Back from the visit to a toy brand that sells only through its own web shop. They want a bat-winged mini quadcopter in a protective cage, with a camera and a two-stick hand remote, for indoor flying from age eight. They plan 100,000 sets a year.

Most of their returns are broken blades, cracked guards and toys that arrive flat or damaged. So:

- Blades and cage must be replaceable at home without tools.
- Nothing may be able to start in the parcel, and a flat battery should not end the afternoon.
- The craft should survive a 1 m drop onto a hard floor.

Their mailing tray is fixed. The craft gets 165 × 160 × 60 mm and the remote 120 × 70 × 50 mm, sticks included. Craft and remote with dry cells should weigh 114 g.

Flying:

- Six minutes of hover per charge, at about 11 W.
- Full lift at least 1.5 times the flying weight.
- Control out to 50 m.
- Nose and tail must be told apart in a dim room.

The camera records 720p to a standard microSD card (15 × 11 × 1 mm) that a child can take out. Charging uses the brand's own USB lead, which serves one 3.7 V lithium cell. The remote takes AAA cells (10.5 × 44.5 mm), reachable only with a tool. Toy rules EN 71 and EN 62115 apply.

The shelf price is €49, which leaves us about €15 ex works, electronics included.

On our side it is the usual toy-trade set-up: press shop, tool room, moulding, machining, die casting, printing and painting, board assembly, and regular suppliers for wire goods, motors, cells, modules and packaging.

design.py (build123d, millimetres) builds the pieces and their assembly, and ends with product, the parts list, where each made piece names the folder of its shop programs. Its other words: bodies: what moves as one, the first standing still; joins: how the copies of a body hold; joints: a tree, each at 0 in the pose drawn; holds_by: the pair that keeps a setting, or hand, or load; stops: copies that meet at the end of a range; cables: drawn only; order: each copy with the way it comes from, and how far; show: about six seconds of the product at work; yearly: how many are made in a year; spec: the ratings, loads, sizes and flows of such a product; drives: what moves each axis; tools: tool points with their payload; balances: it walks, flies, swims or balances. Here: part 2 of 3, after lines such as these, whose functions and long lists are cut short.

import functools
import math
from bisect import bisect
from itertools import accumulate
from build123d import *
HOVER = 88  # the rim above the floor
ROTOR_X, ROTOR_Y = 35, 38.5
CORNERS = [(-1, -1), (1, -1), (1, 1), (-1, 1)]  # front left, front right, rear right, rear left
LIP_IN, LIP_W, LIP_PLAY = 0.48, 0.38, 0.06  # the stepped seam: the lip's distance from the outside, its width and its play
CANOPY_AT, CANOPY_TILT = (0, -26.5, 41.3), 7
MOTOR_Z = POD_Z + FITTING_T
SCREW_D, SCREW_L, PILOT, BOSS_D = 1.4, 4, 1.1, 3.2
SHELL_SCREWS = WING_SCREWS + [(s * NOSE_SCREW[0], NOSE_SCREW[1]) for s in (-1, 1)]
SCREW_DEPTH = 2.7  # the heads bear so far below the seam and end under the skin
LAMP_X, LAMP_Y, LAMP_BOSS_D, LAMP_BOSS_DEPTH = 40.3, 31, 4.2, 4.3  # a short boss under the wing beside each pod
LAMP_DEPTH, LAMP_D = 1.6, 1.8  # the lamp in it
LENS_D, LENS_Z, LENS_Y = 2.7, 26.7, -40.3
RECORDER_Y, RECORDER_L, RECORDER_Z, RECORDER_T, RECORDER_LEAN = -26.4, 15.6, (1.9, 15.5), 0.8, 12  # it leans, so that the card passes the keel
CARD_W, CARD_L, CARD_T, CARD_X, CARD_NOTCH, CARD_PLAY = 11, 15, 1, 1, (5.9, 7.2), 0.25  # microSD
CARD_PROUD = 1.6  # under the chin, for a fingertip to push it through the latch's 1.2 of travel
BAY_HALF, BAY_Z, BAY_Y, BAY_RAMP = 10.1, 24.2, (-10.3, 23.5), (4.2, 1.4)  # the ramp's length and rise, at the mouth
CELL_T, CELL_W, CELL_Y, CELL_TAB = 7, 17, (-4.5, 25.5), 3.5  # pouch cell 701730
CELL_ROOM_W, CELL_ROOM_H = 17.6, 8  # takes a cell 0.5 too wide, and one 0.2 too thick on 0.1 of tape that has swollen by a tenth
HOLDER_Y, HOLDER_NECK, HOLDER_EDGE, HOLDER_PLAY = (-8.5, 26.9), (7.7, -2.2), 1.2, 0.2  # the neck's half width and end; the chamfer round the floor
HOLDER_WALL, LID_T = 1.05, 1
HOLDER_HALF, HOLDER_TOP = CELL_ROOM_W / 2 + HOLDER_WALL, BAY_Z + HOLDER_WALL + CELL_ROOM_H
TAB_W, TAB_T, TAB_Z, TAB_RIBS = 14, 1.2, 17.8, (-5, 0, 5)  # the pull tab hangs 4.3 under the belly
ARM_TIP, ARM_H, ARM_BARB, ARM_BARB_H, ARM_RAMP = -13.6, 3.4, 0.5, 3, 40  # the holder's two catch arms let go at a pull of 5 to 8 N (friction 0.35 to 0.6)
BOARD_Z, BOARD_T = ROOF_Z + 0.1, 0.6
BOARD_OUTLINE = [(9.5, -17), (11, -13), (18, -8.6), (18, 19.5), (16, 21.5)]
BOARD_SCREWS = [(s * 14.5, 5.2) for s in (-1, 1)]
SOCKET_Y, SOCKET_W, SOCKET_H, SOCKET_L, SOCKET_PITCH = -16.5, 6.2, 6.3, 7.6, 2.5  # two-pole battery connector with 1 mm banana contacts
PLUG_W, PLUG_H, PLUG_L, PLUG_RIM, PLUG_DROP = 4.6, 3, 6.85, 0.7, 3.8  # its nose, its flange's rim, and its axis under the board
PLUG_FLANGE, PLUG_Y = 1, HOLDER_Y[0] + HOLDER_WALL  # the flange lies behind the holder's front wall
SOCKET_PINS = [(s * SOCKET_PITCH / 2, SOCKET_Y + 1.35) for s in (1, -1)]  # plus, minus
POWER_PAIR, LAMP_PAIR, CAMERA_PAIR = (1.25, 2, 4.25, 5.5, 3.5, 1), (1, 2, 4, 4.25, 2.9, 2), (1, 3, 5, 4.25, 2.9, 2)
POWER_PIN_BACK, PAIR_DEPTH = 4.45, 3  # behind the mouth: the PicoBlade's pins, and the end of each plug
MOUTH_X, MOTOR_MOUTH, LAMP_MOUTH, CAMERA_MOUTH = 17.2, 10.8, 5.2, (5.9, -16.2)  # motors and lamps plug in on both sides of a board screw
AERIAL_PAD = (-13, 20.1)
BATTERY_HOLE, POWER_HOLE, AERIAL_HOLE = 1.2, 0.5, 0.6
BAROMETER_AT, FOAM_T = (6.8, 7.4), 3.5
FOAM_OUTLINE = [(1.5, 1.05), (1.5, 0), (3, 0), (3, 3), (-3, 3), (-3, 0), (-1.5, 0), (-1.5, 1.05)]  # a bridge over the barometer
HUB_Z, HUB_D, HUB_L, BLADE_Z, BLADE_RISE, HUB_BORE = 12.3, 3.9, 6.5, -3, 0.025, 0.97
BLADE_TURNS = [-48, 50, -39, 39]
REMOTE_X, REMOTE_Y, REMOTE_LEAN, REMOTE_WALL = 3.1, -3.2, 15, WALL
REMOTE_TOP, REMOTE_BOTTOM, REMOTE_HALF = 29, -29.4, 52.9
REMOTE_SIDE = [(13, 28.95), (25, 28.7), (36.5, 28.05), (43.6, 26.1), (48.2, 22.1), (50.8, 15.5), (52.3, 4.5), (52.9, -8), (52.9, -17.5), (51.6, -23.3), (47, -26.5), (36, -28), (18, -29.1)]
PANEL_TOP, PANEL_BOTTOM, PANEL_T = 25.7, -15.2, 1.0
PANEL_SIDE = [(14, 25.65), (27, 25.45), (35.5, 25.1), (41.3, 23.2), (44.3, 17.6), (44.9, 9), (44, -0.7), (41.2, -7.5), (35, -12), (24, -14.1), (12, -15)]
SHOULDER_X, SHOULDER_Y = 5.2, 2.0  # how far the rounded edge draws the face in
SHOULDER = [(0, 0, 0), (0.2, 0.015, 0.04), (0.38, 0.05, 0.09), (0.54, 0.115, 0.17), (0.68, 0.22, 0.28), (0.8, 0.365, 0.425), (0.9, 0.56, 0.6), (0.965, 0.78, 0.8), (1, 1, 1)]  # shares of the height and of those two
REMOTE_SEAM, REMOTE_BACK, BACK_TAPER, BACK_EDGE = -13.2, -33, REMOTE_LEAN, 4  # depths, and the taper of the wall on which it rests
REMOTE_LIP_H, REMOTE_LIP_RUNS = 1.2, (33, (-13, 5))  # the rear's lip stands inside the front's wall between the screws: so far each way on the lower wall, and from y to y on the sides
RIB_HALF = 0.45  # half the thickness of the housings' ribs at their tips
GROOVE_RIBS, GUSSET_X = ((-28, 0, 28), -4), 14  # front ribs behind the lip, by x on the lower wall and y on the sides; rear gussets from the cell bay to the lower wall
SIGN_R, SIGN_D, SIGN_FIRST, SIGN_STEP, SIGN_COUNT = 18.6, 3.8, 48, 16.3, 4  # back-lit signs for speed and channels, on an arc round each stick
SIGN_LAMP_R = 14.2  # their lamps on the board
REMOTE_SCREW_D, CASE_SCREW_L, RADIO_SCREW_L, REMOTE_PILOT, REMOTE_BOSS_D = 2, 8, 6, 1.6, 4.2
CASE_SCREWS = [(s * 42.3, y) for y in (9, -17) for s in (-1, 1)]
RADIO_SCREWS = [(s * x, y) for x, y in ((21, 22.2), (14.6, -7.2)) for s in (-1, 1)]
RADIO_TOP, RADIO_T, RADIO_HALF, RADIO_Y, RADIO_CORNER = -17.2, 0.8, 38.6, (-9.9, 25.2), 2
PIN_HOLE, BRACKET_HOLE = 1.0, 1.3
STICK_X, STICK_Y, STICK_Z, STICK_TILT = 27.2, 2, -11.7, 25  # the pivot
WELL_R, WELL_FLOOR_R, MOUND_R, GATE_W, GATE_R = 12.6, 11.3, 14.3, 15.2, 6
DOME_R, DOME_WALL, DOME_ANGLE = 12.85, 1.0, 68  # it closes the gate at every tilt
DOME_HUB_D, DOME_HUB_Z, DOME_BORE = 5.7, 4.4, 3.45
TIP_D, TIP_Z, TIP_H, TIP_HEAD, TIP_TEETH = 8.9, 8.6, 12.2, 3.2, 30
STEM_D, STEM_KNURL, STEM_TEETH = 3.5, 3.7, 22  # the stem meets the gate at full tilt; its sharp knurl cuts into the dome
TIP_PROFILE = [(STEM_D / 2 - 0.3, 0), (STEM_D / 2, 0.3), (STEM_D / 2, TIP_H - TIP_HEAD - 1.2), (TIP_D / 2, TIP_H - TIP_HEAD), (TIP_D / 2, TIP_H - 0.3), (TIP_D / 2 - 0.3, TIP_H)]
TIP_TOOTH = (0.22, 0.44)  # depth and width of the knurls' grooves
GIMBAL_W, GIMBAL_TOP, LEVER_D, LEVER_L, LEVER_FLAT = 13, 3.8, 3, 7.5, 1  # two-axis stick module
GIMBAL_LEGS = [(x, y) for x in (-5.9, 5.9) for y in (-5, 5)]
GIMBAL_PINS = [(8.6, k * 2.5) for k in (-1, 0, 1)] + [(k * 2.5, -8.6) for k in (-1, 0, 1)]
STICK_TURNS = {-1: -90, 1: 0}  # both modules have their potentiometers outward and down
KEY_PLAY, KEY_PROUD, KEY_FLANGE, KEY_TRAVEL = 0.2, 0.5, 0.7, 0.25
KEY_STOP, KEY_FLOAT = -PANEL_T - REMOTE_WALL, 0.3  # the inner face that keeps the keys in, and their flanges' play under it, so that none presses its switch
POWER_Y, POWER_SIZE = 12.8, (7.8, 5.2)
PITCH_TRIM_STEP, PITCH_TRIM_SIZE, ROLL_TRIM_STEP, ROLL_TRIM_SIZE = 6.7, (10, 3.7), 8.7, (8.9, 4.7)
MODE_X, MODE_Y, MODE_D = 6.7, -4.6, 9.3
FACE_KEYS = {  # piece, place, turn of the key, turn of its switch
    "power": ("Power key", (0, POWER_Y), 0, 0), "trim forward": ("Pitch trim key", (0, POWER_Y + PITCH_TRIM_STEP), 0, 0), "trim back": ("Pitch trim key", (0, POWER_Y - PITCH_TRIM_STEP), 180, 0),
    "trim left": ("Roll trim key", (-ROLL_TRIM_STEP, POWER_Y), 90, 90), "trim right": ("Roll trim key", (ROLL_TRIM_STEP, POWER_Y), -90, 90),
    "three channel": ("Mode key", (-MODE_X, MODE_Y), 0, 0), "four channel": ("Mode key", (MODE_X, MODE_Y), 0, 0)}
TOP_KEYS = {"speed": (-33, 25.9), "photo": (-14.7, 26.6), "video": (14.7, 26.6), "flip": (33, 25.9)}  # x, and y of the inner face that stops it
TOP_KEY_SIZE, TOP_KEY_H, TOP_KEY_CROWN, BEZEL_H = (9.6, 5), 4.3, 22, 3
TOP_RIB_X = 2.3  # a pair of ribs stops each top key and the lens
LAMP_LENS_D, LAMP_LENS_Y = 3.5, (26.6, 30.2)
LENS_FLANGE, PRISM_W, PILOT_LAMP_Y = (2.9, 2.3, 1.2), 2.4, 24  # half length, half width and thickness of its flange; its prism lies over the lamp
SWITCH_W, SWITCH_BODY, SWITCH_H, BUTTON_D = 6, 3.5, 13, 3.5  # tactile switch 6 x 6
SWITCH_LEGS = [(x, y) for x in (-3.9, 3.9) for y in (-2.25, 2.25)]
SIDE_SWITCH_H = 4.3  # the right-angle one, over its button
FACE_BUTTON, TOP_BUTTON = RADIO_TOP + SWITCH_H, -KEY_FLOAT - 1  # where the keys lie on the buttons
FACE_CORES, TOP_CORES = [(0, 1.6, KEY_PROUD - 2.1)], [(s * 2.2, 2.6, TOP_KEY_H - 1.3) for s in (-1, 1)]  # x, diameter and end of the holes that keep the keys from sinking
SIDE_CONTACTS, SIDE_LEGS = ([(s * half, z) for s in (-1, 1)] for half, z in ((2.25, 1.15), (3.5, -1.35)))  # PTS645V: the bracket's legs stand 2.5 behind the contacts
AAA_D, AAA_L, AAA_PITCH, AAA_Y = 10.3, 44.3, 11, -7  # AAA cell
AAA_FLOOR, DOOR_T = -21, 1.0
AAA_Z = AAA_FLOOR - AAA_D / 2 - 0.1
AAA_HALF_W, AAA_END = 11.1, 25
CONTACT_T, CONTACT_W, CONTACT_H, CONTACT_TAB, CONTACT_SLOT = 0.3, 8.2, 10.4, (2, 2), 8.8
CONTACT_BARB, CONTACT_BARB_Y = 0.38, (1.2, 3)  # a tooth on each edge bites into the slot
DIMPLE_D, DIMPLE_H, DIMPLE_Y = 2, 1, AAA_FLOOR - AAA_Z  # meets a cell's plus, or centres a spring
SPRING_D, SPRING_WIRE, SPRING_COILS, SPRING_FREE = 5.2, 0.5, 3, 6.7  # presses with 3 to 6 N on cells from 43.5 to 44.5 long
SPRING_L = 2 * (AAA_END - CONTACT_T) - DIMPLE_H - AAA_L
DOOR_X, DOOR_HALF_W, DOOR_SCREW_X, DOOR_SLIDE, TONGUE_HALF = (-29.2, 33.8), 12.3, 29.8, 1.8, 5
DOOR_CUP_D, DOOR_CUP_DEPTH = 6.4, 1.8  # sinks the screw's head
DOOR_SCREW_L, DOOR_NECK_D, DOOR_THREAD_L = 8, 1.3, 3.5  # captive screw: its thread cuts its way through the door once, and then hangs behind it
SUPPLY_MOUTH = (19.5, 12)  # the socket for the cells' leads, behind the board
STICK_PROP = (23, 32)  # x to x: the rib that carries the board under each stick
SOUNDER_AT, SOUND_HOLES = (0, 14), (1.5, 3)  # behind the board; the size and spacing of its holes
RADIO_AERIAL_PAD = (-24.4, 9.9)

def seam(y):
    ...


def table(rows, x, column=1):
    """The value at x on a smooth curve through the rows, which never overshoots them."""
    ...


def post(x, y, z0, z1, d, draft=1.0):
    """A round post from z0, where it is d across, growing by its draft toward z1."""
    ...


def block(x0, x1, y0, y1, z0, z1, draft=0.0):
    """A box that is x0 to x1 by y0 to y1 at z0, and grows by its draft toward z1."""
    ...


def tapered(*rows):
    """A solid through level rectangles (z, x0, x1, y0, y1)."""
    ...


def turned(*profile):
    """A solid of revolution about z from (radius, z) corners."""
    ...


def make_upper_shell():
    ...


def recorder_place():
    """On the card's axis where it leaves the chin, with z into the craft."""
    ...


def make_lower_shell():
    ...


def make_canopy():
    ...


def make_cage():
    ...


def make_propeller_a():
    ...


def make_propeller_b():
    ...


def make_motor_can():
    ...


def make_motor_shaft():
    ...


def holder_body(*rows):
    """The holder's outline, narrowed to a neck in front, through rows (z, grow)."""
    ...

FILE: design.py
def holder_room():
    """The inside of the battery holder, and the pocket that holds the plug's flange both ways."""
    floor, top, edge, axis = BAY_Z + HOLDER_WALL, HOLDER_TOP + 1, HOLDER_EDGE - 0.6 * HOLDER_WALL, BOARD_Z - PLUG_DROP
    half, low, behind = PLUG_W / 2 + PLUG_RIM + 0.05, axis - PLUG_H / 2 - PLUG_RIM, PLUG_Y + PLUG_FLANGE + 0.05
    with BuildPart() as room:
        add(holder_body((floor, -HOLDER_WALL - edge), (floor + edge, -HOLDER_WALL), (top, 0.08 - HOLDER_WALL)))
        add([block(s * (half + 0.05), s * (half + HOLDER_WALL), PLUG_Y - 1, behind + HOLDER_WALL, top + 0.5, floor - 0.5, 0.55) for s in (-1, 1)], mode=Mode.SUBTRACT)
        add([block(s * 1.8, s * (half + 0.5), behind + 0.08, behind + HOLDER_WALL - 0.05, top + 0.5, floor - 0.5, 0.55) for s in (-1, 1)], mode=Mode.SUBTRACT)
        add(block(-0.55, 0.55, PLUG_Y - 1, behind, low, floor - 0.5, 0.6), mode=Mode.SUBTRACT)  # rib under the flange
        add(block(-PLUG_W / 2 - 0.05, PLUG_W / 2 + 0.05, HOLDER_Y[0] - 1, PLUG_Y + 0.3, low + 0.15, top, 0.6))  # notch for the nose
    return room.part


def make_battery_holder():
    """The tray of the closed battery pack, which slides in under the flight board.."""
    (_, rear), (_, shoulder), outer = HOLDER_Y, HOLDER_NECK, HOLDER_HALF + 0.07
    crest, stop, root = BAY_HALF + ARM_BARB, BAY_Y[1] + 0.2, BAY_Z + 0.5
    ramp = lambda x: (x, BAY_Y[0] - 0.1 - (x - BAY_HALF) / math.tan(math.radians(ARM_RAMP)))
    with BuildPart() as holder:
        add(holder_body((BAY_Z, -HOLDER_EDGE), (BAY_Z + HOLDER_EDGE, 0), (HOLDER_TOP, outer - HOLDER_HALF)))
        add(block(-TAB_W / 2, TAB_W / 2, stop, stop + TAB_T, TAB_Z, root, 0.6))  # pull tab, which also stops on the belly's edge
        add([tapered((TAB_Z + 0.5, x - 0.53, x + 0.53, stop + 0.5, stop + TAB_T + 0.4), (BAY_Z + HOLDER_EDGE + 0.2, x - 0.61, x + 0.61, stop + 0.5, rear - 0.1)) for x in TAB_RIBS])
        add(holder_room(), mode=Mode.SUBTRACT)
        add([block(s * (outer - HOLDER_WALL - 0.02), s * (outer - 0.05), ARM_TIP, shoulder + 0.3, HOLDER_TOP - ARM_H, HOLDER_TOP, 0.6) for s in (-1, 1)])  # catch arms
        with BuildSketch(Plane.XY.offset(HOLDER_TOP)):
            Polygon((outer - 0.2, ARM_TIP + 0.05), (crest, ramp(crest)[1] - 0.3), ramp(crest), ramp(outer - 0.2), align=None)
            mirror(about=Plane.YZ)
        extrude(amount=-ARM_BARB_H)
    return holder.part


def make_battery_lid():
    """Closes the pack and keeps the plug in its pocket. Two ribs locate it for the ultrasonic weld, whose ridge is left off"""
    inner, start, end = CELL_ROOM_W / 2, HOLDER_NECK[1] + HOLDER_WALL, HOLDER_Y[1] - HOLDER_WALL
    with BuildPart() as lid:
        add(holder_body((HOLDER_TOP, 0.07), (HOLDER_TOP + LID_T - 0.5, 0.05), (HOLDER_TOP + LID_T, -0.45)))
        add([block(s * (inner - 0.6), s * inner, start, end, HOLDER_TOP, HOLDER_TOP - 0.6, -10) for s in (-1, 1)])
    return lid.part


def make_flight_cell():
    with BuildPart() as cell:
        add(block(-CELL_W / 2, CELL_W / 2, CELL_Y[0] + CELL_TAB, CELL_Y[1], 0, CELL_T))
        fillet(cell.edges().filter_by(Axis.Y), 1.6)
    return cell.part


def make_cell_guard():
    with BuildPart() as guard:
        add(block(2 - CELL_W / 2, CELL_W / 2 - 2, CELL_Y[0], CELL_Y[0] + CELL_TAB, 2.4, CELL_T - 0.6))
        fillet(guard.faces().sort_by(Axis.Y)[0].edges(), 0.5)
    return guard.part


def plug_nose(play):
    """The keyed nose of the battery plug with its lead-in, or the deeper pocket for it, hanging under z = 0."""
    tip, half, low = PLUG_Y + PLUG_FLANGE - PLUG_L - (0.3 if play else 0), PLUG_W / 2 + play, -PLUG_DROP - PLUG_H / 2 - play
    with BuildPart() as nose_part:
        add(block(-half, half, tip, PLUG_Y, low, PLUG_H / 2 - PLUG_DROP + play))
        if not play:
            chamfer(nose_part.faces().sort_by(Axis.Y)[0].edges(), 0.5)
        add(block(-0.6 - play, 0.6 + play, tip + 1, PLUG_Y, -PLUG_DROP, low - 0.45))
    return nose_part.part


def make_battery_socket():
    with BuildPart() as socket:
        add(block(-SOCKET_W / 2, SOCKET_W / 2, SOCKET_Y, SOCKET_Y + SOCKET_L, 0, -SOCKET_H))
        add(plug_nose(0.04), mode=Mode.SUBTRACT)
        add([post(x, y, 0, BOARD_T + 1, 1, 0) for x, y in SOCKET_PINS])
    return socket.part


def make_battery_plug():
    """Its tails are soldered straight onto the cell's protection board."""
    half, high = PLUG_W / 2 + PLUG_RIM, PLUG_H / 2 + PLUG_RIM
    with BuildPart() as plug:
        add(plug_nose(0))
        add(block(-half, half, PLUG_Y, PLUG_Y + PLUG_FLANGE, -PLUG_DROP - high, high - PLUG_DROP))
        add(block(-1.6, 1.6, PLUG_Y + PLUG_FLANGE, CELL_Y[0], -PLUG_DROP - 0.9, 0.4 - PLUG_DROP))
    return plug.part


def mouth_place(sx, sy, step):
    """A socket at the flight board's side, so far ahead of or behind the board's screw."""
    return Location((sx * MOUTH_X, BOARD_SCREWS[0][1] + sy * step, 0), (0, 0, 90 * sx))


def poles(pair):
    pitch, count, *_ = pair
    return [(k - (count - 1) / 2) * pitch for k in range(count)]


def under(place, *at):
    """Where a point of that place lies in plan."""
    return tuple((place * Pos(*at)).position)[:2]


def power_pins(place):
    return [under(place, x, POWER_PIN_BACK) for x in poles(POWER_PAIR)]


def pair_nose(pair, plug):
    """The nose of a small plug with its lead-in and its off-centre key, or the pocket for it, which grips it."""
    _, _, width, _, height, _ = pair
    half = width / 2 - 0.5 + 0.015 * plug
    with BuildPart() as nose_part:
        add(block(-half, half, 0, PAIR_DEPTH, 0.5 - 0.015 * plug, height - 0.7 + 0.015 * plug))
        if plug:
            chamfer(nose_part.faces().sort_by(Axis.Y)[-1].edges(), 0.3)
        add(block(0.3, 0.9, 0, PAIR_DEPTH - 0.5, height / 2, height - 0.35))
    return nose_part.part


def pair_socket(pair):
    """It stands on z = 0, with its mouth at the origin and facing -y."""
    _, _, width, depth, height, _ = pair
    with BuildPart() as socket:
        add(block(-width / 2, width / 2, 0, depth, 0, height))
        add(pair_nose(pair, False), mode=Mode.SUBTRACT)
    return socket.part


def pair_plug(pair):
    _, _, width, _, height, out = pair
    with BuildPart() as plug:
        add(pair_nose(pair, True))
        add(block(-width / 2, width / 2, -out, 0, 0.2, height - 0.1))
    return plug.part


def make_power_socket():
    with BuildPart() as socket:
        add(pair_socket(POWER_PAIR))
        add([post(x, y, 0, -2.2, 0.32, 0) for x, y in power_pins(Location())])
    return socket.part


def make_power_plug():
    return pair_plug(POWER_PAIR)


def make_lamp_socket():
    return pair_socket(LAMP_PAIR)


def make_lamp_plug():
    return pair_plug(LAMP_PAIR)


def make_camera_socket():
    return pair_socket(CAMERA_PAIR)


def make_camera_plug():
    return pair_plug(CAMERA_PAIR)


def make_flight_board():
    motor_pins = [pin for corner in CORNERS for pin in power_pins(mouth_place(*corner, MOTOR_MOUTH))]
    with BuildPart() as board:
        with BuildSketch():
            Polygon(*BOARD_OUTLINE, *[(-x, y) for x, y in BOARD_OUTLINE[::-1]], align=None)
            for spots, d in ((BOARD_SCREWS, SCREW_D + 0.2), (SOCKET_PINS, BATTERY_HOLE), (motor_pins, POWER_HOLE), ([AERIAL_PAD], AERIAL_HOLE)):
                with Locations(*spots):
                    Circle(d / 2, mode=Mode.SUBTRACT)
        extrude(amount=BOARD_T)
    return board.part


def make_sensor_foam():
    with BuildPart() as foam:
        with BuildSketch():
            Polygon(*FOAM_OUTLINE, align=None)
        extrude(amount=FOAM_T)
    return foam.part


def make_camera_head():
    """The lens looks along -y from the origin."""
    with BuildPart() as head:
        add(block(-2.9, 2.9, 1.8, 4.8, -3, 3))
        chamfer(head.edges().filter_by(Axis.Y), 0.6)
        with BuildSketch(Plane.XZ):
            Circle(2.2)
        extrude(amount=-1.8)
        with BuildSketch(Plane.XZ):
            Circle(0.8)
        extrude(amount=-0.3, mode=Mode.SUBTRACT)
    return head.part


def card_latch(less):
    """The notch in the card's edge, or the socket's sprung latch that drops into it."""
    low, high = CARD_NOTCH
    with BuildPart() as latch:
        with BuildSketch(Plane.YZ):
            Polygon((CARD_W / 2 + 0.2, low - 0.6 + less), (CARD_W / 2 + 0.2, high + 0.3 - less), (CARD_W / 2 - 0.5 + less, high - less), (CARD_W / 2 - 0.5 + less, low + less), align=None)
        extrude(amount=CARD_T / 2 + 0.1, both=True)
    return latch.part


def make_recorder():
    """The origin lies on the card's axis, at the chin's skin."""
    (low, high), front = RECORDER_Z, -CARD_T / 2 - CARD_PLAY
    back = front - RECORDER_T
    with BuildPart() as recorder:
        add(block(back, front, -RECORDER_L / 2, RECORDER_L / 2, low, high))
        add(block(front, -front, -6.2, 6.2, low + 0.3, high - 0.8))  # card socket
        add(block(-CARD_T / 2 - 0.03, CARD_T / 2 + 0.03, -CARD_W / 2 - 0.03, CARD_W / 2 + 0.03, 0, CARD_L - CARD_PROUD), mode=Mode.SUBTRACT)
        add(card_latch(0.05).moved(Pos(0, 0, -CARD_PROUD)))
        add(block(back, back - 0.9, -3, 4, 4, 11))  # video chip
        add(block(back, back - 1.1, -6, -4, 8.5, 15))  # ribbon socket
    return recorder.part


def make_memory_card():
    with BuildPart() as card:
        Box(CARD_T, CARD_W, CARD_L, align=(Align.CENTER, Align.CENTER, Align.MIN))
        fillet(card.edges().filter_by(Axis.X), 0.8)
        add(card_latch(0), mode=Mode.SUBTRACT)
    return card.part


def make_lamp():
    """A 1.8 mm lamp that stands on z = 0 and shines down."""
    with BuildPart() as lamp:
        add(post(0, 0, 0, -2, LAMP_D, 0))
        fillet(lamp.edges().group_by(Axis.Z)[0], 0.8)
        add(block(-1.5, 1.5, -1.15, 1.15, 0, 1.4))
    return lamp.part


def tapping_screw(d, length):
    with BuildPart() as screw:
        add(turned((0, -length), (0.1 * d, -length), (d / 2, 0.8 * d - length), (d / 2, 0), (0.95 * d, 0), (0.95 * d, 0.45 * d), (0.66 * d, 0.82 * d), (0, 0.82 * d)))
        with Locations((0, 0, 0.82 * d)):
            Box(d, 0.24 * d, d, mode=Mode.SUBTRACT)
            Box(0.24 * d, d, d, mode=Mode.SUBTRACT)
    return screw.part


def make_craft_screw():
    return tapping_screw(SCREW_D, SCREW_L)


# ---------------------------------------------------------------- the remote's pieces
def outline(side, top, bottom, z, in_x=0.0, in_y=0.0):
    """A symmetric outline at height z, drawn in by in_x at the sides and in_y at top and bottom."""
    half, middle = max(x for x, y in side), (top + bottom) / 2
    points = [(0, top), *side, (0, bottom), *[(-x, y) for x, y in side[::-1]]]
    steps = [0, *accumulate(math.dist(a, b) for a, b in zip(points, [*points[1:], points[0]]))]
    drawn = [(x * (1 - in_x / half), middle + (y - middle) * (1 - 2 * in_y / (top - bottom)), z) for x, y in points]
    return Wire([Edge.make_spline(drawn, periodic=True, parameters=steps)])


def case_outline(z, in_x=0.0, in_y=0.0):
    return outline(REMOTE_SIDE, REMOTE_TOP, REMOTE_BOTTOM, z, in_x, in_y)


def panel_plug(grow, z0, z1, flare):
    return Solid.make_loft([outline(PANEL_SIDE, PANEL_TOP, PANEL_BOTTOM, z, -g, -g) for z, g in ((z0, grow), (z1, grow + flare))], ruled=True)


def front_body(inset):
    """The front housing's rounded body, or the room in it."""
    numbered = [(k, *row) for k, row in enumerate(SHOULDER)]
    rows = [[table(numbered, k / 2, column) for column in (1, 2, 3)] for k in range(2 * len(SHOULDER) - 1)]
    low = REMOTE_SEAM - bool(inset) * 0.5
    return Solid.make_loft([case_outline(low + (-inset - low) * h, inset + (SHOULDER_X - 0.6 * inset) * x, inset + (SHOULDER_Y - 0.5 * inset) * y) for h, x, y in rows])


def rear_body(inset):
    """The rear housing's tapering body, or the room in it.."""
    slope, low, edge = math.tan(math.radians(BACK_TAPER)), REMOTE_BACK + inset, BACK_EDGE - inset
    drawn_in = lambda z: (REMOTE_SEAM - z) * slope + inset * math.hypot(1, slope)
    top, sweep = REMOTE_SEAM + bool(inset) * 0.5, math.radians(90 - BACK_TAPER)
    start = low + edge * (1 - math.cos(sweep))
    turns = [sweep * share for share in (1, 0.72, 0.44, 0.16)]
    heights = [low + (start - low) * (math.cos(turns[-1]) - math.cos(a)) / (math.cos(turns[-1]) - math.cos(sweep)) for a in turns]
    rings = [case_outline(z, d := drawn_in(start) + edge * (math.sin(sweep) - math.sin(a)), d) for z, a in zip(heights, turns)]
    return Solid.make_loft([case_outline(top, drawn_in(top), drawn_in(top)), rings[0]], ruled=True).fuse(Solid.make_loft(rings))


def key_shape(piece, grow):
    """The outline of a key, or of a stick's gate, grown all round."""
    with BuildSketch() as shape:
        if piece == "Mode key":
            Circle(MODE_D / 2 + grow)
        elif piece == "Power key":
            RectangleRounded(*(size + 2 * grow for size in POWER_SIZE), 1.3 + grow)
        elif piece == "Gate":
            RectangleRounded(GATE_W + 2 * grow, GATE_W + 2 * grow, GATE_R + grow)
        elif piece == "Top key":
            SlotOverall(*(size + 2 * grow for size in TOP_KEY_SIZE))
        else:  # a pointed oval with softened ends
            length, width = PITCH_TRIM_SIZE if piece == "Pitch trim key" else ROLL_TRIM_SIZE
            radius = (0.56 * length) ** 2 / width + width / 4
            tip = math.sqrt((radius + grow) ** 2 - (radius - width / 2) ** 2)
            with BuildLine():
                for s in (-1, 1):
                    ThreePointArc((-tip, 0), (0, s * (width / 2 + grow)), (tip, 0))
            make_face()
            fillet(shape.vertices(), 0.2 * width + grow)
    return shape.sketch.face()


def prism(piece, *rows):
    """A solid through rows (z, grow) of that outline."""
    with BuildPart() as plug:
        for z, grow in rows:
            with BuildSketch(Plane.XY.offset(z)):
                add(key_shape(piece, grow))
        loft(ruled=True)
    return plug.part.solid()


def key_holes(z0, z1):
    return [prism(piece, (z0, KEY_PLAY), (z1, KEY_PLAY + 0.05)).moved(Location(at, turn)) for piece, at, turn, _ in FACE_KEYS.values()]


def top_place(x, y):
    """z of a top key points up the remote's face."""
    return Location((x, y, REMOTE_SEAM), (-90, 0, 0))


def bezels():
    """The raised rims of the top keys and the lamp lens; each housing has half of them."""
    rims = []
    for x, y in TOP_KEYS.values():
        with BuildPart() as rim:
            for z, grow in ((0, 2.5), (BEZEL_H - 0.75, 2.5), (BEZEL_H, 1.3)):
                with BuildSketch(Plane.XY.offset(z)):
                    SlotOverall(TOP_KEY_SIZE[0] + 2 * grow, TOP_KEY_SIZE[1] + 1.2 * grow)
            loft(ruled=True)
        rims.append(rim.part.solid().moved(top_place(x, y)))
    rims.append(turned((0, 0), (3.2, 0), (3.2, 1.8), (2.4, BEZEL_H - 0.1), (0, BEZEL_H - 0.1)).moved(top_place(0, LAMP_LENS_Y[0])))
    return rims


def top_holes():
    holes = [prism("Top key", (-0.5, KEY_PLAY), (5, KEY_PLAY)).moved(top_place(x, y)) for x, y in TOP_KEYS.values()]
    return holes + [post(0, 0, -0.5, 5, LAMP_LENS_D + 0.1, 0).moved(top_place(0, LAMP_LENS_Y[0]))]


def half_bezels(way):
    """The half of each rim on the front (1) or rear (-1) side, tied to the wall behind it."""
    keep = block(-60, 60, 0, 40, REMOTE_SEAM, REMOTE_SEAM + way * 8)
    return [rim & keep for rim in bezels()]


def top_spots():
    return [*TOP_KEYS.values(), (0, LAMP_LENS_Y[0])]


def top_ribs(z):
    """Ribs inside the top wall, from the seam to z, that stop the top keys and the lens.."""
    start = REMOTE_SEAM - math.copysign(1, z - REMOTE_SEAM)
    return [block(x + s * TOP_RIB_X - RIB_HALF, x + s * TOP_RIB_X + RIB_HALF, y + 0.04, REMOTE_TOP + 2, start, z, 0.55) for x, y in top_spots() for s in (-1, 1)]


def case_band(*rows):
    """A solid inside the remote's outline, through rows (z, inset)."""
    return Solid.make_loft([case_outline(z, inset, inset) for z, inset in rows], ruled=True)


def case_lip():
    """The lips inside the rear housing's rim, on ledges that run out into the wall. At the top, the keys and the lens lie in the seam instead.."""
    top, foot, near = REMOTE_SEAM + REMOTE_LIP_H, REMOTE_SEAM - 4, REMOTE_WALL + LIP_PLAY
    lip = case_band((foot, near + 0.6), (REMOTE_SEAM, near - 0.5)).fuse(case_band((REMOTE_SEAM, near), (top, near + 0.05)))
    lip = lip.cut(case_band((foot - 1, near + REMOTE_WALL + 0.06), (top + 0.1, near + REMOTE_WALL)))
    half, (start, end) = REMOTE_LIP_RUNS
    runs = [block(-half, half, REMOTE_BOTTOM - 1, PANEL_BOTTOM, top + 1, foot - 1, 1), block(-REMOTE_HALF - 1, REMOTE_HALF + 1, start, end, top + 1, foot - 1, 1)]
    return [solid for run in runs for solid in (lip & run).solids()]


def groove_ribs():
    """Ribs of the front housing that reach behind the lip, so that the walls can't slip past each other either way.."""
    (xs, y), start, far = GROOVE_RIBS, REMOTE_SEAM - 1, 2 * (REMOTE_WALL + LIP_PLAY) + 0.03
    ribs = [block(x - RIB_HALF, x + RIB_HALF, REMOTE_BOTTOM - 1, REMOTE_BOTTOM + 3.9, start, 0, 0.55) for x in xs]
    ribs += [block(s * (REMOTE_HALF - 3.3), s * (REMOTE_HALF + 1), y - RIB_HALF, y + RIB_HALF, start, 0, 0.55) for s in (-1, 1)]
    top = REMOTE_SEAM + REMOTE_LIP_H + 0.1
    groove = case_band((start - 1, -3), (top, -3)).cut(case_band((start - 2, far + 0.1), (top + 1, far - 0.03)))
    return [rib.cut(groove) for rib in ribs]


def sign_place(side, k):
    """At a stick, with x toward its sign number k."""
    return Location((side * STICK_X, STICK_Y, 0), (0, 0, 90 - side * (90 - SIGN_FIRST - k * SIGN_STEP)))


def sign_screens():
    """Walls between the signs, so that each lamp lights its own alone.."""
    screen = tapered((REMOTE_SEAM + 0.5, SIGN_LAMP_R + 0.5, SIGN_LAMP_R + 2.7, -RIB_HALF, RIB_HALF), (KEY_STOP + 0.2, SIGN_LAMP_R + 0.3, SIGN_R + 1.5, -RIB_HALF - 0.11, RIB_HALF + 0.11))
    return [screen.moved(sign_place(side, k + 0.5)) for side in STICK_TURNS for k in range(SIGN_COUNT - 1)]


def mound(inset):
    """The mound round a stick, as a filled solid, or the room under it; and the height of the well's floor."""
    radius, floor = MOUND_R - inset, STICK_Z + math.sqrt(MOUND_R**2 - (WELL_FLOOR_R - 0.3) ** 2) - inset
    foot = math.sqrt(radius**2 - (floor - STICK_Z) ** 2)
    with BuildPart() as hill:
        with BuildSketch(Plane.XZ):
            with BuildLine():
                Polyline((0, STICK_Z + radius), (0, floor - 2), (foot + 0.1, floor - 2), (foot, floor))
                RadiusArc((foot, floor), (0, STICK_Z + radius), -radius)
            make_face()
        revolve(axis=Axis.Z)
    return hill.part.solid(), floor


def post_core(x, y):
    """Hollows a board post from under the panel, against sink.."""
    return post(x, y, RADIO_TOP + RADIO_SCREW_L + 0.6, 0, REMOTE_PILOT + 0.3, 0.55)


@functools.cache
def front_outside():
    hill, floor = mound(0)
    well = turned((0, floor), (WELL_FLOOR_R, floor), (WELL_R - 0.1, -PANEL_T), (WELL_R - 0.1, 3), (0, 3))
    with BuildPart() as outside:
        add(front_body(0))
        add(half_bezels(1))
        add(panel_plug(0.1, -PANEL_T, 0.2, 0.75), mode=Mode.SUBTRACT)
        with Locations(*[(s * STICK_X, STICK_Y) for s in (-1, 1)]):
            add(well, mode=Mode.SUBTRACT)
            add(hill)
        add([post_core(x, y) for x, y in RADIO_SCREWS], mode=Mode.SUBTRACT)
    return outside.part.solid()


@functools.cache
def front_room():
    hollow, floor = mound(REMOTE_WALL)
    with BuildPart() as room:
        add(front_body(REMOTE_WALL))
        add(panel_plug(1.0, KEY_STOP, 0, 1.2), mode=Mode.SUBTRACT)
        with Locations(*[(s * STICK_X, STICK_Y) for s in (-1, 1)]):
            add(turned((0, floor), (WELL_FLOOR_R + 0.6, floor), (WELL_R + 0.7, KEY_STOP + 0.2), (0, KEY_STOP + 0.2)), mode=Mode.SUBTRACT)
            add(hollow)
            add(prism("Gate", (-2, 0.02), (4, -0.08)))
        add(key_holes(0, KEY_STOP - 0.5))
        add([post(SIGN_R, 0, 0, KEY_STOP - 0.5, SIGN_D).moved(sign_place(side, k)) for side in STICK_TURNS for k in range(SIGN_COUNT)])
        add(groove_ribs() + top_ribs(0) + [post_core(x, y) for x, y in RADIO_SCREWS], mode=Mode.SUBTRACT)
    return room.part


def front_posts():
    """Bosses for the case screws and the board screws, the signs' screens, and the ribs behind the lens's flange.."""
    posts = [post(x, y, REMOTE_SEAM - 1, (KEY_STOP if y > PANEL_BOTTOM else -REMOTE_WALL) + 0.4, REMOTE_BOSS_D, 0.8).cut(post(x, y, KEY_STOP - 0.2, REMOTE_SEAM - 2, REMOTE_PILOT - 0.2, 0.7)) for x, y in CASE_SCREWS]
    posts += [post(x, y, RADIO_TOP, -PANEL_T - 0.5, REMOTE_BOSS_D - 0.5, 0.55).cut(post(x, y, RADIO_TOP - 1, RADIO_TOP + RADIO_SCREW_L - 0.4, REMOTE_PILOT, 0), post_core(x, y)) for x, y in RADIO_SCREWS]
    y = LAMP_LENS_Y[0]
    slot = block(-4, 4, y - LENS_FLANGE[2] - 0.03, y + 1, REMOTE_SEAM + LENS_FLANGE[1] + 0.08, REMOTE_SEAM, 0.8)
    posts += [block(s * (TOP_RIB_X - 0.42), s * (TOP_RIB_X + 0.42), y - LENS_FLANGE[2] - 1, y + 0.2, REMOTE_SEAM + 1, KEY_STOP + 0.3, 0.55).cut(slot) for s in (-1, 1)]
    return posts + sign_screens()


def make_remote_front():
    with BuildPart() as housing:
        add(front_outside())
        add(front_room(), mode=Mode.SUBTRACT)
        add(top_holes(), mode=Mode.SUBTRACT)
        add(front_posts())
    return housing.part


def contact_spots():
    return [AAA_Y + s * AAA_PITCH / 2 for s in (-1, 1)]


def cup_pocket(d, z0, z1):
    """The room in which something round on the door's screw slides with the door.."""
    with BuildPart() as pocket:
        with BuildSketch(Plane.XY.offset(z0)), Locations((DOOR_SCREW_X + DOOR_SLIDE / 2, AAA_Y)):
            SlotCenterToCenter(DOOR_SLIDE, d)
        extrude(amount=z1 - z0, taper=-1)
    return pocket.part.solid()

@functools.cache
def rear_outside():
    """With the cell bay, the door's recess, the screw wells and the sound holes.."""
    out, ledge = REMOTE_BACK - 1, REMOTE_BACK + DOOR_T
    with BuildPart() as outside:
        add(rear_body(0))
        add(half_bezels(-1))
        add(block(DOOR_X[0] - 0.15, DOOR_X[1] + DOOR_SLIDE + 0.15, AAA_Y - DOOR_HALF_W - 0.15, AAA_Y + DOOR_HALF_W + 0.15, ledge, out, 1), mode=Mode.SUBTRACT)
        cuts = [block(1.75 - AAA_END, AAA_END - 1.75, AAA_Y - AAA_HALF_W, AAA_Y + AAA_HALF_W, AAA_FLOOR, out, 0.6)]
        wide, seat = CONTACT_SLOT / 2, REMOTE_BACK + DOOR_CUP_DEPTH + REMOTE_WALL
        for y0, y1, s in [(y - wide, y + wide, 1) for y in contact_spots()] + [(contact_spots()[0] - wide, contact_spots()[1] + wide, -1)]:
            cuts.append(block(s * (AAA_END - 0.55), s * AAA_END, y0, y1, AAA_FLOOR, out, 0.6))  # slot for a contact
            cuts.append(block(s * (AAA_END - 2), s * (AAA_END - 0.3), y0 + 1.1, y1 - 1.1, AAA_FLOOR, out, 0.6))
        cuts += [post(x, y, REMOTE_SEAM - 1 - REMOTE_WALL, out, 4.2, 0.6) for x, y in CASE_SCREWS]
        d, spacing = SOUND_HOLES
        cuts += [post(SOUNDER_AT[0] + x * spacing, SOUNDER_AT[1] + y * spacing, REMOTE_BACK + REMOTE_WALL + 0.5, out, d, 2) for x in (-1, 0, 1) for y in (-1, 0, 1)]
        cuts += [cup_pocket(DOOR_CUP_D + 0.3, seat, out), cup_pocket(REMOTE_SCREW_D + 0.3, seat + DOOR_THREAD_L + 0.1, out)]  # for the cup, and for the undone screw's thread
        cuts.append(post(DOOR_SCREW_X, AAA_Y, seat + DOOR_SCREW_L - 0.4, out, REMOTE_PILOT, 0))
        add(cuts, mode=Mode.SUBTRACT)
    return outside.part.solid()


def gusset(x):
    """Ties the rear's lower wall to the cell bay, against the hands' squeeze.."""
    bay = AAA_Y - AAA_HALF_W - REMOTE_WALL / 2
    with BuildPart() as web:
        with BuildSketch(Plane.YZ.offset(x)):
            Polygon((REMOTE_BOTTOM, REMOTE_BACK), (bay, REMOTE_BACK), (bay, AAA_FLOOR), (REMOTE_BOTTOM + 2, REMOTE_SEAM - 0.4), (REMOTE_BOTTOM, REMOTE_SEAM - 0.4), align=None)
        extrude(amount=1, both=True)
        add(block(x - RIB_HALF, x + RIB_HALF, REMOTE_BOTTOM - 1, 0, REMOTE_SEAM, REMOTE_BACK - 1, 0.55), mode=Mode.INTERSECT)
    return web.part.solid()


@functools.cache
def rear_room():
    low, ledge, wall = REMOTE_BACK, REMOTE_BACK + DOOR_T, REMOTE_WALL
    seat = low + DOOR_CUP_DEPTH + wall
    with BuildPart() as room:
        add(rear_body(wall))
        add(block(-AAA_END - wall, AAA_END + wall, AAA_Y - AAA_HALF_W - wall, AAA_Y + AAA_HALF_W + wall, AAA_FLOOR + wall, low, 0.6), mode=Mode.SUBTRACT)
        add(block(DOOR_X[0] - 1.1, DOOR_X[1] + DOOR_SLIDE + 1.1, AAA_Y - DOOR_HALF_W - 1.1, AAA_Y + DOOR_HALF_W + 1.1, ledge + wall, low, 1), mode=Mode.SUBTRACT)
        add([cup_pocket(DOOR_CUP_D + 0.3 + 2 * wall, seat + wall, low), cup_pocket(REMOTE_SCREW_D + 0.4 + 2 * wall, seat + DOOR_THREAD_L + 0.1 + wall, low)], mode=Mode.SUBTRACT)
        add(post(DOOR_SCREW_X, AAA_Y, seat + DOOR_SCREW_L + 0.5, low, REMOTE_BOSS_D - 0.4), mode=Mode.SUBTRACT)
        add([post(x, y, REMOTE_SEAM, low, 4.2 + 2 * wall, 0.6) for x, y in CASE_SCREWS], mode=Mode.SUBTRACT)
        add([post(s * 7, 3.3, RADIO_TOP - RADIO_T, AAA_FLOOR + 0.5, 2) for s in (-1, 1)], mode=Mode.SUBTRACT)  # props under the keys
        add([block(s * STICK_PROP[0], s * STICK_PROP[1], STICK_Y - RIB_HALF, STICK_Y + RIB_HALF, RADIO_TOP - RADIO_T, low, 0.55) for s in (-1, 1)], mode=Mode.SUBTRACT)
        add([gusset(s * GUSSET_X) for s in (-1, 1)] + top_ribs(low), mode=Mode.SUBTRACT)
        pins = [post(x, y, REMOTE_SEAM - 1, REMOTE_SEAM + 0.4, REMOTE_BOSS_D + 0.15, 2) for x, y in CASE_SCREWS]
        pins += [post(x, y, REMOTE_SEAM - 2.5, REMOTE_SEAM, REMOTE_SCREW_D + 0.2, 0) for x, y in CASE_SCREWS]
        pins += [block(AAA_END - 1, AAA_END, y - 1.3, y + 1.3, AAA_FLOOR - 0.2, AAA_FLOOR + 2) for y in contact_spots()]  # windows for the solder tabs
        pins.append(block(DOOR_X[0] - 2.2, -AAA_END - wall - 0.2, AAA_Y - TONGUE_HALF - 0.2, AAA_Y + TONGUE_HALF + 0.2, ledge - 0.05, ledge + 2))  # window for the door's tongue
        add(pins)
    return room.part


def make_remote_rear():
    with BuildPart() as housing:
        add(rear_outside())
        add(rear_room(), mode=Mode.SUBTRACT)
        add(top_holes(), mode=Mode.SUBTRACT)
        add(case_lip())
    return housing.part


def make_face_panel():
    """Smoked, so that a sign shows only when its lamp is lit."""
    with BuildPart() as panel:
        add(panel_plug(0, -PANEL_T, 0, -0.1))
        add([post(s * STICK_X, STICK_Y, -PANEL_T, 0, 2 * WELL_R - 0.1, 5) for s in (-1, 1)], mode=Mode.SUBTRACT)
        add(key_holes(-PANEL_T - 0.1, 0.1), mode=Mode.SUBTRACT)
    return panel.part


def door_well():
    """The well for the screw's head, and the hole under it, which is narrower than the thread.."""
    floor, out = REMOTE_BACK + DOOR_CUP_DEPTH, REMOTE_BACK - 1
    return post(DOOR_SCREW_X, AAA_Y, floor, out, DOOR_CUP_D - 2.2).fuse(post(DOOR_SCREW_X, AAA_Y, floor + REMOTE_WALL, out, REMOTE_PILOT, 0))


def make_battery_door():
    inside = REMOTE_BACK + DOOR_T
    with BuildPart() as door:
        add(block(*DOOR_X, AAA_Y - DOOR_HALF_W, AAA_Y + DOOR_HALF_W, inside, REMOTE_BACK, -1))
        add(block(DOOR_X[0] - DOOR_SLIDE + 0.3, DOOR_X[0] + 1, AAA_Y - TONGUE_HALF, AAA_Y + TONGUE_HALF, inside, inside + 1.2, -1))
        add(post(DOOR_SCREW_X, AAA_Y, inside, REMOTE_BACK + DOOR_CUP_DEPTH + REMOTE_WALL, DOOR_CUP_D, -1))
        add(door_well(), mode=Mode.SUBTRACT)
    return door.part


def key_pins(cores, button):
    return [post(x, 0, end, button - 1, d) for x, d, end in cores]


def key(piece, top, stop, button, cores):
    """A cap up to top, and a flange under stop that lies on a switch's button, by a pad where the button ends lower."""
    shoulder = stop - KEY_FLOAT
    with BuildPart() as cap:
        add(prism(piece, (shoulder, 0.02), (top - 0.25, -0.03), (top, -0.28)))
        add(prism(piece, (shoulder, KEY_FLANGE), (shoulder - 1, KEY_FLANGE - 0.03)))
        if button < shoulder - 1:
            add(post(0, 0, shoulder - 1, button, BUTTON_D + 0.5, -1))
        add(key_pins(cores, button), mode=Mode.SUBTRACT)
    return cap.part


def face_key(piece, dish=None):
    with BuildPart() as cap:
        add(key(piece, KEY_PROUD, KEY_STOP, FACE_BUTTON, FACE_CORES))
        if dish:
            y, radius, depth = dish
            add(Solid.make_sphere(radius, Plane((0, y, KEY_PROUD + radius - depth), x_dir=(0, 0, 1), z_dir=(1, 0, 0))), mode=Mode.SUBTRACT)
    return cap.part


def make_power_key():
    return face_key("Power key")


def make_pitch_trim_key():
    return face_key("Pitch trim key", (-PITCH_TRIM_SIZE[1] / 2 - 1.9, 6, 0.7))


def make_roll_trim_key():
    return face_key("Roll trim key", (-ROLL_TRIM_SIZE[1] / 2 - 1.6, 6, 0.7))


def make_mode_key():
    return face_key("Mode key", (0, 9, 1.1))


def make_top_key():
    with BuildPart() as cap:
        add(key("Top key", TOP_KEY_H, 0, TOP_BUTTON, TOP_CORES))
        add(Solid.make_sphere(TOP_KEY_CROWN, Plane((0, 0, TOP_KEY_H + 0.12 - TOP_KEY_CROWN), x_dir=(0, 0, -1), z_dir=(1, 0, 0))), mode=Mode.INTERSECT)
    return cap.part


def make_lamp_lens():
    """A smoked light pipe. The slanted face of its prism turns the light of the lamp on the board toward the lens."""
    (half_x, half_y, flange), half = LENS_FLANGE, PRISM_W / 2
    height, middle = LAMP_LENS_Y[1] - LAMP_LENS_Y[0], PILOT_LAMP_Y - LAMP_LENS_Y[0]
    with BuildPart() as lens:
        add(post(0, 0, 0, height, LAMP_LENS_D, -0.8))
        fillet(lens.faces().sort_by(Axis.Z)[-1].edges(), 0.5)
        add(block(-half_x, half_x, -half_y, half_y, 0, -flange, -1))
        with BuildSketch(Plane.YZ):
            Polygon((-half, -flange), (-half, middle + half), (half, middle - half), (half, -flange), align=None)
        extrude(amount=half, both=True)
    return lens.part


def switch_case():
    """The case of a 6 x 6 tactile switch on z = 0, with the pocket in which its button travels."""
    with BuildPart() as case:
        Box(SWITCH_W, SWITCH_W, SWITCH_BODY, align=(Align.CENTER, Align.CENTER, Align.MIN))
        add(post(0, 0, 1.5 - KEY_TRAVEL, SWITCH_BODY, BUTTON_D + 0.1, 0), mode=Mode.SUBTRACT)
    return case.part


def make_switch_body():
    with BuildPart() as body:
        add(switch_case())
        add([block(x, 0.7 * x, y - 0.35, y + 0.35, 0, 0.3) for x, y in SWITCH_LEGS])
    return body.part


def button(top):
    with BuildPart() as stem:
        add(post(0, 0, 1.5, top, BUTTON_D, 0))
        chamfer(stem.faces().sort_by(Axis.Z)[-1].edges(), 0.3)
    return stem.part


def make_switch_button():
    return button(SWITCH_H)


def make_side_switch_body():
    """Its button points along z, and the board lies on its +y side."""
    board = REMOTE_SEAM - RADIO_TOP
    with BuildPart() as body:
        add(switch_case())
        add(block(-4, 4, SWITCH_W / 2 - 0.2, board, -1.9, SWITCH_BODY - 0.4))  # bracket
        add([Solid.make_cylinder(r, RADIO_T + 1, Plane((x, board, z), z_dir=(0, 1, 0))) for pins, r in ((SIDE_CONTACTS, 0.35), (SIDE_LEGS, 0.5)) for x, z in pins])
    return body.part


def make_side_switch_button():
    return button(SIDE_SWITCH_H)


def make_gimbal_frame():
    """The stick module's case with both potentiometers; the origin is the pivot."""
    half, board = GIMBAL_W / 2, RADIO_TOP - STICK_Z
    with BuildPart() as frame:
        add(block(-half, half, -half, half, board, GIMBAL_TOP))
        add(block(0.8 - half, half - 0.8, 0.8 - half, half - 0.8, board + 1, GIMBAL_TOP), mode=Mode.SUBTRACT)
        add([block(half, 9.3, -4.5, 4.5, board, GIMBAL_TOP), block(-4.5, 4.5, -half, -9.3, board, GIMBAL_TOP)])
        add(Solid.make_cylinder(1.05, GIMBAL_W, Plane((-half, 0, 0), z_dir=(1, 0, 0))), mode=Mode.SUBTRACT)
        add([post(x, y, board, board - RADIO_T - 0.8, 0.8, 0) for x, y in GIMBAL_LEGS + GIMBAL_PINS])
    return frame.part


def make_gimbal_yoke():
    half = GIMBAL_W / 2 - 0.85
    with BuildPart() as yoke:
        add(block(-half, half, -3, 3, -1.6, 1.6))
        add(Solid.make_cylinder(1, GIMBAL_W - 0.1, Plane((0.05 - GIMBAL_W / 2, 0, 0), z_dir=(1, 0, 0))))
        add(block(-3.6, 3.6, -1.55, 1.55, -2, 2), mode=Mode.SUBTRACT)
        add(Solid.make_cylinder(0.75, 6, Plane((0, -3, 0), z_dir=(0, 1, 0))), mode=Mode.SUBTRACT)
    return yoke.part


def lever_end(play, flat):
    """The lever's end with its flat, or the socket for it."""
    return post(0, 0, LEVER_L, DOME_HUB_Z - 0.5, LEVER_D + play, 0).cut(block(flat, 3, -3, 3, 0, LEVER_L + 1))


def make_gimbal_lever():
    with BuildPart() as lever:
        add([post(0, 0, -2.5, DOME_HUB_Z - 0.5, LEVER_D, 0), lever_end(0, LEVER_FLAT)])
        chamfer(lever.faces().sort_by(Axis.Z)[-1].edges(), 0.3)
        add(Solid.make_cylinder(0.7, 5.9, Plane((0, -2.95, 0), z_dir=(0, 1, 0))))
    return lever.part


def lever_socket():
    """Two crush ribs press the lever's flat on the socket's."""
    ribs = [post(LEVER_D / 2 + 0.455, 0, LEVER_L + 1, DOME_HUB_Z + 0.3, 1, 0).rotate(Axis.Z, turn) for turn in (120, 240)]
    return lever_end(0.2, LEVER_FLAT - 0.04).cut(*ribs)


def stem_bore():
    return turned((0, TIP_Z), (DOME_BORE / 2, TIP_Z), (DOME_BORE / 2, DOME_R - 0.5), (DOME_BORE / 2 + 0.5, DOME_R), (0, DOME_R))


def make_stick_dome():
    """The origin is the pivot."""
    inner, hub = DOME_R - DOME_WALL, DOME_HUB_D / 2
    on = lambda radius, r: (r, math.sqrt(radius**2 - r**2))
    rim = DOME_R * math.sin(math.radians(DOME_ANGLE))
    rim_z = on(DOME_R, rim)[1]
    with BuildPart() as dome:
        with BuildSketch(Plane.XZ):
            with BuildLine():
                Polyline(on(inner, hub + 0.1), (hub, DOME_HUB_Z), (0, DOME_HUB_Z), (0, on(DOME_R, 1)[1]), on(DOME_R, 1))
                RadiusArc(on(DOME_R, 1), (rim, rim_z), DOME_R)
                Line((rim, rim_z), on(inner, rim_z)[::-1])
                RadiusArc(on(inner, rim_z)[::-1], on(inner, hub + 0.1), -inner)
            make_face()
        revolve(axis=Axis.Z)
        add([lever_socket(), stem_bore()], mode=Mode.SUBTRACT)
    return dome.part


def make_stick_tip():
    depth, width = TIP_TOOTH
    with BuildPart() as tip:
        add(turned((0, 0), *TIP_PROFILE, (0, TIP_H)))
        for d, teeth, start, length in ((TIP_D, TIP_TEETH, TIP_H - TIP_HEAD - 0.6, TIP_HEAD + 1), (STEM_D, STEM_TEETH, 0, STEM_KNURL)):
            with BuildSketch(Plane.XY.offset(start)):
                with PolarLocations(d / 2, teeth):
                    Polygon((-depth, 0), (depth, -width), (depth, width), align=None)
            extrude(amount=length, mode=Mode.SUBTRACT)  # straight knurl
    return tip.part


def make_radio_board():
    """Its underside is z = 0.."""
    stick_pins = [under(stick_place(side), *at) for side in STICK_TURNS for at in GIMBAL_LEGS + GIMBAL_PINS]
    with BuildPart() as board:
        with BuildSketch():
            with Locations((0, sum(RADIO_Y) / 2)):
                RectangleRounded(2 * RADIO_HALF, RADIO_Y[1] - RADIO_Y[0], RADIO_CORNER)
            for spots, d in ((RADIO_SCREWS, REMOTE_SCREW_D + 0.2), (stick_pins + switch_pins(SIDE_CONTACTS), PIN_HOLE), (switch_pins(SIDE_LEGS), BRACKET_HOLE),
                             (power_pins(supply_place()), POWER_HOLE), ([RADIO_AERIAL_PAD], AERIAL_HOLE)):
                with Locations(*spots):
                    Circle(d / 2, mode=Mode.SUBTRACT)
        extrude(amount=RADIO_T)
    return board.part


def stick_place(side):
    return Location((side * STICK_X, STICK_Y, STICK_Z), (0, 0, STICK_TURNS[side]))


def side_switch_place(x, y):
    return top_place(x, y + TOP_BUTTON - SIDE_SWITCH_H)


def switch_pins(pins):
    """Where those pins of the right-angle switches pass through the board."""
    return [under(side_switch_place(*at), x, 0, z) for at in TOP_KEYS.values() for x, z in pins]


def supply_place():
    """The socket hangs under the board, with its mouth toward +x."""
    return Plane((*SUPPLY_MOUTH, RADIO_TOP - RADIO_T), x_dir=(0, -1, 0), z_dir=(0, 0, -1)).location


def contact_outline(dimples, tab):
    """A contact's blank."""
    half, (tab_w, tab_l), (start, crest) = (max(dimples) - min(dimples) + CONTACT_W) / 2, CONTACT_TAB, CONTACT_BARB_Y
    right = [(tab_w / 2, -tab_l), (tab_w / 2, 0)] * tab + [(half - 0.4, 0), (half, 0.4), (half, start), (half + CONTACT_BARB, crest - 0.3), (half + CONTACT_BARB, crest), (half, crest), (half, CONTACT_H - 0.4), (half - 0.4, CONTACT_H)]
    return right + [(-x, y) for x, y in right[::-1]]


def contact(dimples, tab):
    """A plate on z = 0 whose dimples rise toward the cells. They end behind the bay's ribs, so that only a cell's plus reaches them.."""
    dimple = Solid.make_cone(DIMPLE_D / 2 + DIMPLE_H, DIMPLE_D / 2, DIMPLE_H)
    with BuildPart() as plate:
        with BuildSketch():
            Polygon(*contact_outline(dimples, tab), align=None)
        extrude(amount=CONTACT_T)
        with Locations(*[(x, DIMPLE_Y, CONTACT_T) for x in dimples]):
            add(dimple)
        with Locations(*[(x, DIMPLE_Y) for x in dimples]):
            add(dimple, mode=Mode.SUBTRACT)
    return plate.part


def make_end_contact():
    return contact([0], True)


def make_bridge_contact():
    return contact([-AAA_PITCH / 2, AAA_PITCH / 2], False)


def make_cell_spring():
    """A coil spring at its fitted length.."""
    with BuildPart() as spring:
        with BuildSketch():
            Circle(SPRING_D / 2)
            Circle(SPRING_D / 2 - SPRING_WIRE, mode=Mode.SUBTRACT)
        extrude(amount=SPRING_L)
    return spring.part


def make_dry_cell():
    with BuildPart() as cell:
        add(post(0, 0, 0, AAA_L - 1.2, AAA_D, 0))
        chamfer(cell.edges().filter_by(GeomType.CIRCLE), 0.4)
        add(post(0, 0, AAA_L - 1.2, AAA_L, 3.7, 0))
    return cell.part


def make_case_screw():
    return tapping_screw(REMOTE_SCREW_D, CASE_SCREW_L)


def make_board_screw():
    return tapping_screw(REMOTE_SCREW_D, RADIO_SCREW_L)


def make_door_screw():
    with BuildPart() as screw:
        add(tapping_screw(REMOTE_SCREW_D, DOOR_SCREW_L))
        with BuildSketch():
            Circle(REMOTE_SCREW_D)
            Circle(DOOR_NECK_D / 2, mode=Mode.SUBTRACT)
        extrude(amount=DOOR_THREAD_L - DOOR_SCREW_L, mode=Mode.SUBTRACT)
    return screw.part


# ---------------------------------------------------------------- places
CRAFT = Pos(0, 0, HOVER)
REMOTE_TILT = Rot(90 - REMOTE_LEAN, 0, 0)
REMOTE = Pos(REMOTE_X, REMOTE_Y, -(REMOTE_TILT * Pos(0, REMOTE_BOTTOM, REMOTE_SEAM)).position.Z) * REMOTE_TILT
ROTORS = ["front left rotor", "front right rotor", "rear right rotor", "rear left rotor"]
PROPELLERS = ["Propeller A-1", "Propeller B-1", "Propeller A-2", "Propeller B-2"]
STICKS = {-1: ("left", "throttle", "yaw"), 1: ("right", "pitch", "roll")}


def motor_place(sx, sy):
    return CRAFT * Location((sx * ROTOR_X, sy * ROTOR_Y, MOTOR_Z), (180, 0, 0))


def propeller_place(k):
    return CRAFT * Location((CORNERS[k][0] * ROTOR_X, CORNERS[k][1] * ROTOR_Y, HUB_Z), (0, 0, BLADE_TURNS[k]))


def lamp_at(sx, sy):
    return (sx * LAMP_X, sy * LAMP_Y, seam(sy * LAMP_Y) - LAMP_DEPTH)


ON_BOARD = Pos(0, 0, BOARD_Z + BOARD_T)
MOTOR_MOUTHS, LAMP_MOUTHS = ([ON_BOARD * mouth_place(*corner, step) for corner in CORNERS] for step in (MOTOR_MOUTH, LAMP_MOUTH))
POWER_MOUTHS = [*[CRAFT * place for place in MOTOR_MOUTHS], REMOTE * supply_place()]


def key_places(piece):
    return [REMOTE * Location(at, turn) for name, at, turn, _ in FACE_KEYS.values() if name == piece]


def contact_place(side, y):
    return REMOTE * Plane((side * AAA_END, y, AAA_FLOOR), x_dir=(0, side, 0), z_dir=(-side, 0, 0)).location


def cell_spring_place(k):
    """z runs from the spring to its cell's plus. The lower cell's plus and the upper cell's spring lie on the end contacts."""
    way = (1, -1)[k]
    return REMOTE * Location((-way * (AAA_END - CONTACT_T), contact_spots()[k], AAA_Z), (0, 90 * way, 0))


if __name__ == "__main__":
    can, shaft, propeller_a, propeller_b, lamp, craft_screw = make_motor_can(), make_motor_shaft(), make_propeller_a(), make_propeller_b(), make_lamp(), make_craft_screw()
    switch, switch_button, side_switch, side_button = make_switch_body(), make_switch_button(), make_side_switch_body(), make_side_switch_button()
    frame, yoke, lever, dome, tip = make_gimbal_frame(), make_gimbal_yoke(), make_gimbal_lever(), make_stick_dome(), make_stick_tip()
    pitch_trim, roll_trim, mode_key, top_key = make_pitch_trim_key(), make_roll_trim_key(), make_mode_key(), make_top_key()
    end_contact, cell_spring, dry_cell, case_screw, board_screw = make_end_contact(), make_cell_spring(), make_dry_cell(), make_case_screw(), make_board_screw()
    power_socket, power_plug, lamp_socket, lamp_plug = make_power_socket(), make_power_plug(), make_lamp_socket(), make_lamp_plug()
    switch_places = [REMOTE * Location((*at, RADIO_TOP), (0, 0, turn)) for _, at, _, turn in FACE_KEYS.values()]
    assembly = Compound(children=[
        CRAFT * make_lower_shell(),  # Lower shell-1
        CRAFT * make_upper_shell(),  # Upper shell-1
        CRAFT * Location(CANOPY_AT, (CANOPY_TILT, 0, 0)) * make_canopy(),  # Canopy-1
        CRAFT * make_cage(),  # Cage-1
        *[motor_place(*corner) * can for corner in CORNERS],  # Motor can
        *[motor_place(*corner) * shaft for corner in CORNERS],  # Motor shaft
        *[propeller_place(k) * propeller_a for k in (0, 2)],  # Propeller A
        *[propeller_place(k) * propeller_b for k in (1, 3)],  # Propeller B
        CRAFT * Pos(0, 0, BOARD_Z) * make_flight_board(),  # Flight board-1
        CRAFT * Location((*BAROMETER_AT, BOARD_Z + BOARD_T), (90, 0, 0)) * Pos(0, 0, -FOAM_T / 2) * make_sensor_foam(),  # Sensor foam-1
        CRAFT * Pos(0, 0, BOARD_Z) * make_battery_socket(),  # Battery socket-1
        CRAFT * Pos(0, 0, BOARD_Z) * make_battery_plug(),  # Battery plug-1
        CRAFT * make_battery_holder(),  # Battery holder-1
        CRAFT * make_battery_lid(),  # Battery lid-1
        CRAFT * Pos(0, 0, BAY_Z + HOLDER_WALL) * make_flight_cell(),  # Flight cell-1
        CRAFT * Pos(0, 0, BAY_Z + HOLDER_WALL) * make_cell_guard(),  # Cell protection board-1
        CRAFT * Pos(0, LENS_Y, LENS_Z) * make_camera_head(),  # Camera head-1
        CRAFT * recorder_place() * make_recorder(),  # Camera recorder-1
        CRAFT * recorder_place() * Pos(0, 0, -CARD_PROUD) * make_memory_card(),  # Memory card-1
        *[place * power_socket for place in POWER_MOUTHS],  # Power socket
        *[place * power_plug for place in POWER_MOUTHS],  # Power plug
        *[CRAFT * place * lamp_socket for place in LAMP_MOUTHS],  # Lamp socket
        *[CRAFT * place * lamp_plug for place in LAMP_MOUTHS],  # Lamp plug
        CRAFT * ON_BOARD * Pos(CAMERA_MOUTH) * make_camera_socket(),  # Camera socket-1
        CRAFT * ON_BOARD * Pos(CAMERA_MOUTH) * make_camera_plug(),  # Camera plug-1
        *[CRAFT * Pos(lamp_at(*corner)) * lamp for corner in CORNERS[:2]],  # White lamp
        *[CRAFT * Pos(lamp_at(*corner)) * lamp for corner in CORNERS[2:]],  # Red lamp
        *[CRAFT * Pos(x, y, BOARD_Z + BOARD_T) * craft_screw for x, y in BOARD_SCREWS],  # Craft screw
        *[CRAFT * Location((x, y, seam(y) - SCREW_DEPTH), (180, 0, 0)) * craft_screw for x, y in SHELL_SCREWS],  # Craft screw
        REMOTE * make_remote_front(),  # Remote front-1
        REMOTE * make_remote_rear(),  # Remote rear-1
        REMOTE * make_face_panel(),  # Face panel-1
        REMOTE * make_battery_door(),  # Battery door-1
        REMOTE * Pos(0, 0, RADIO_TOP - RADIO_T) * make_radio_board(),  # Radio board-1
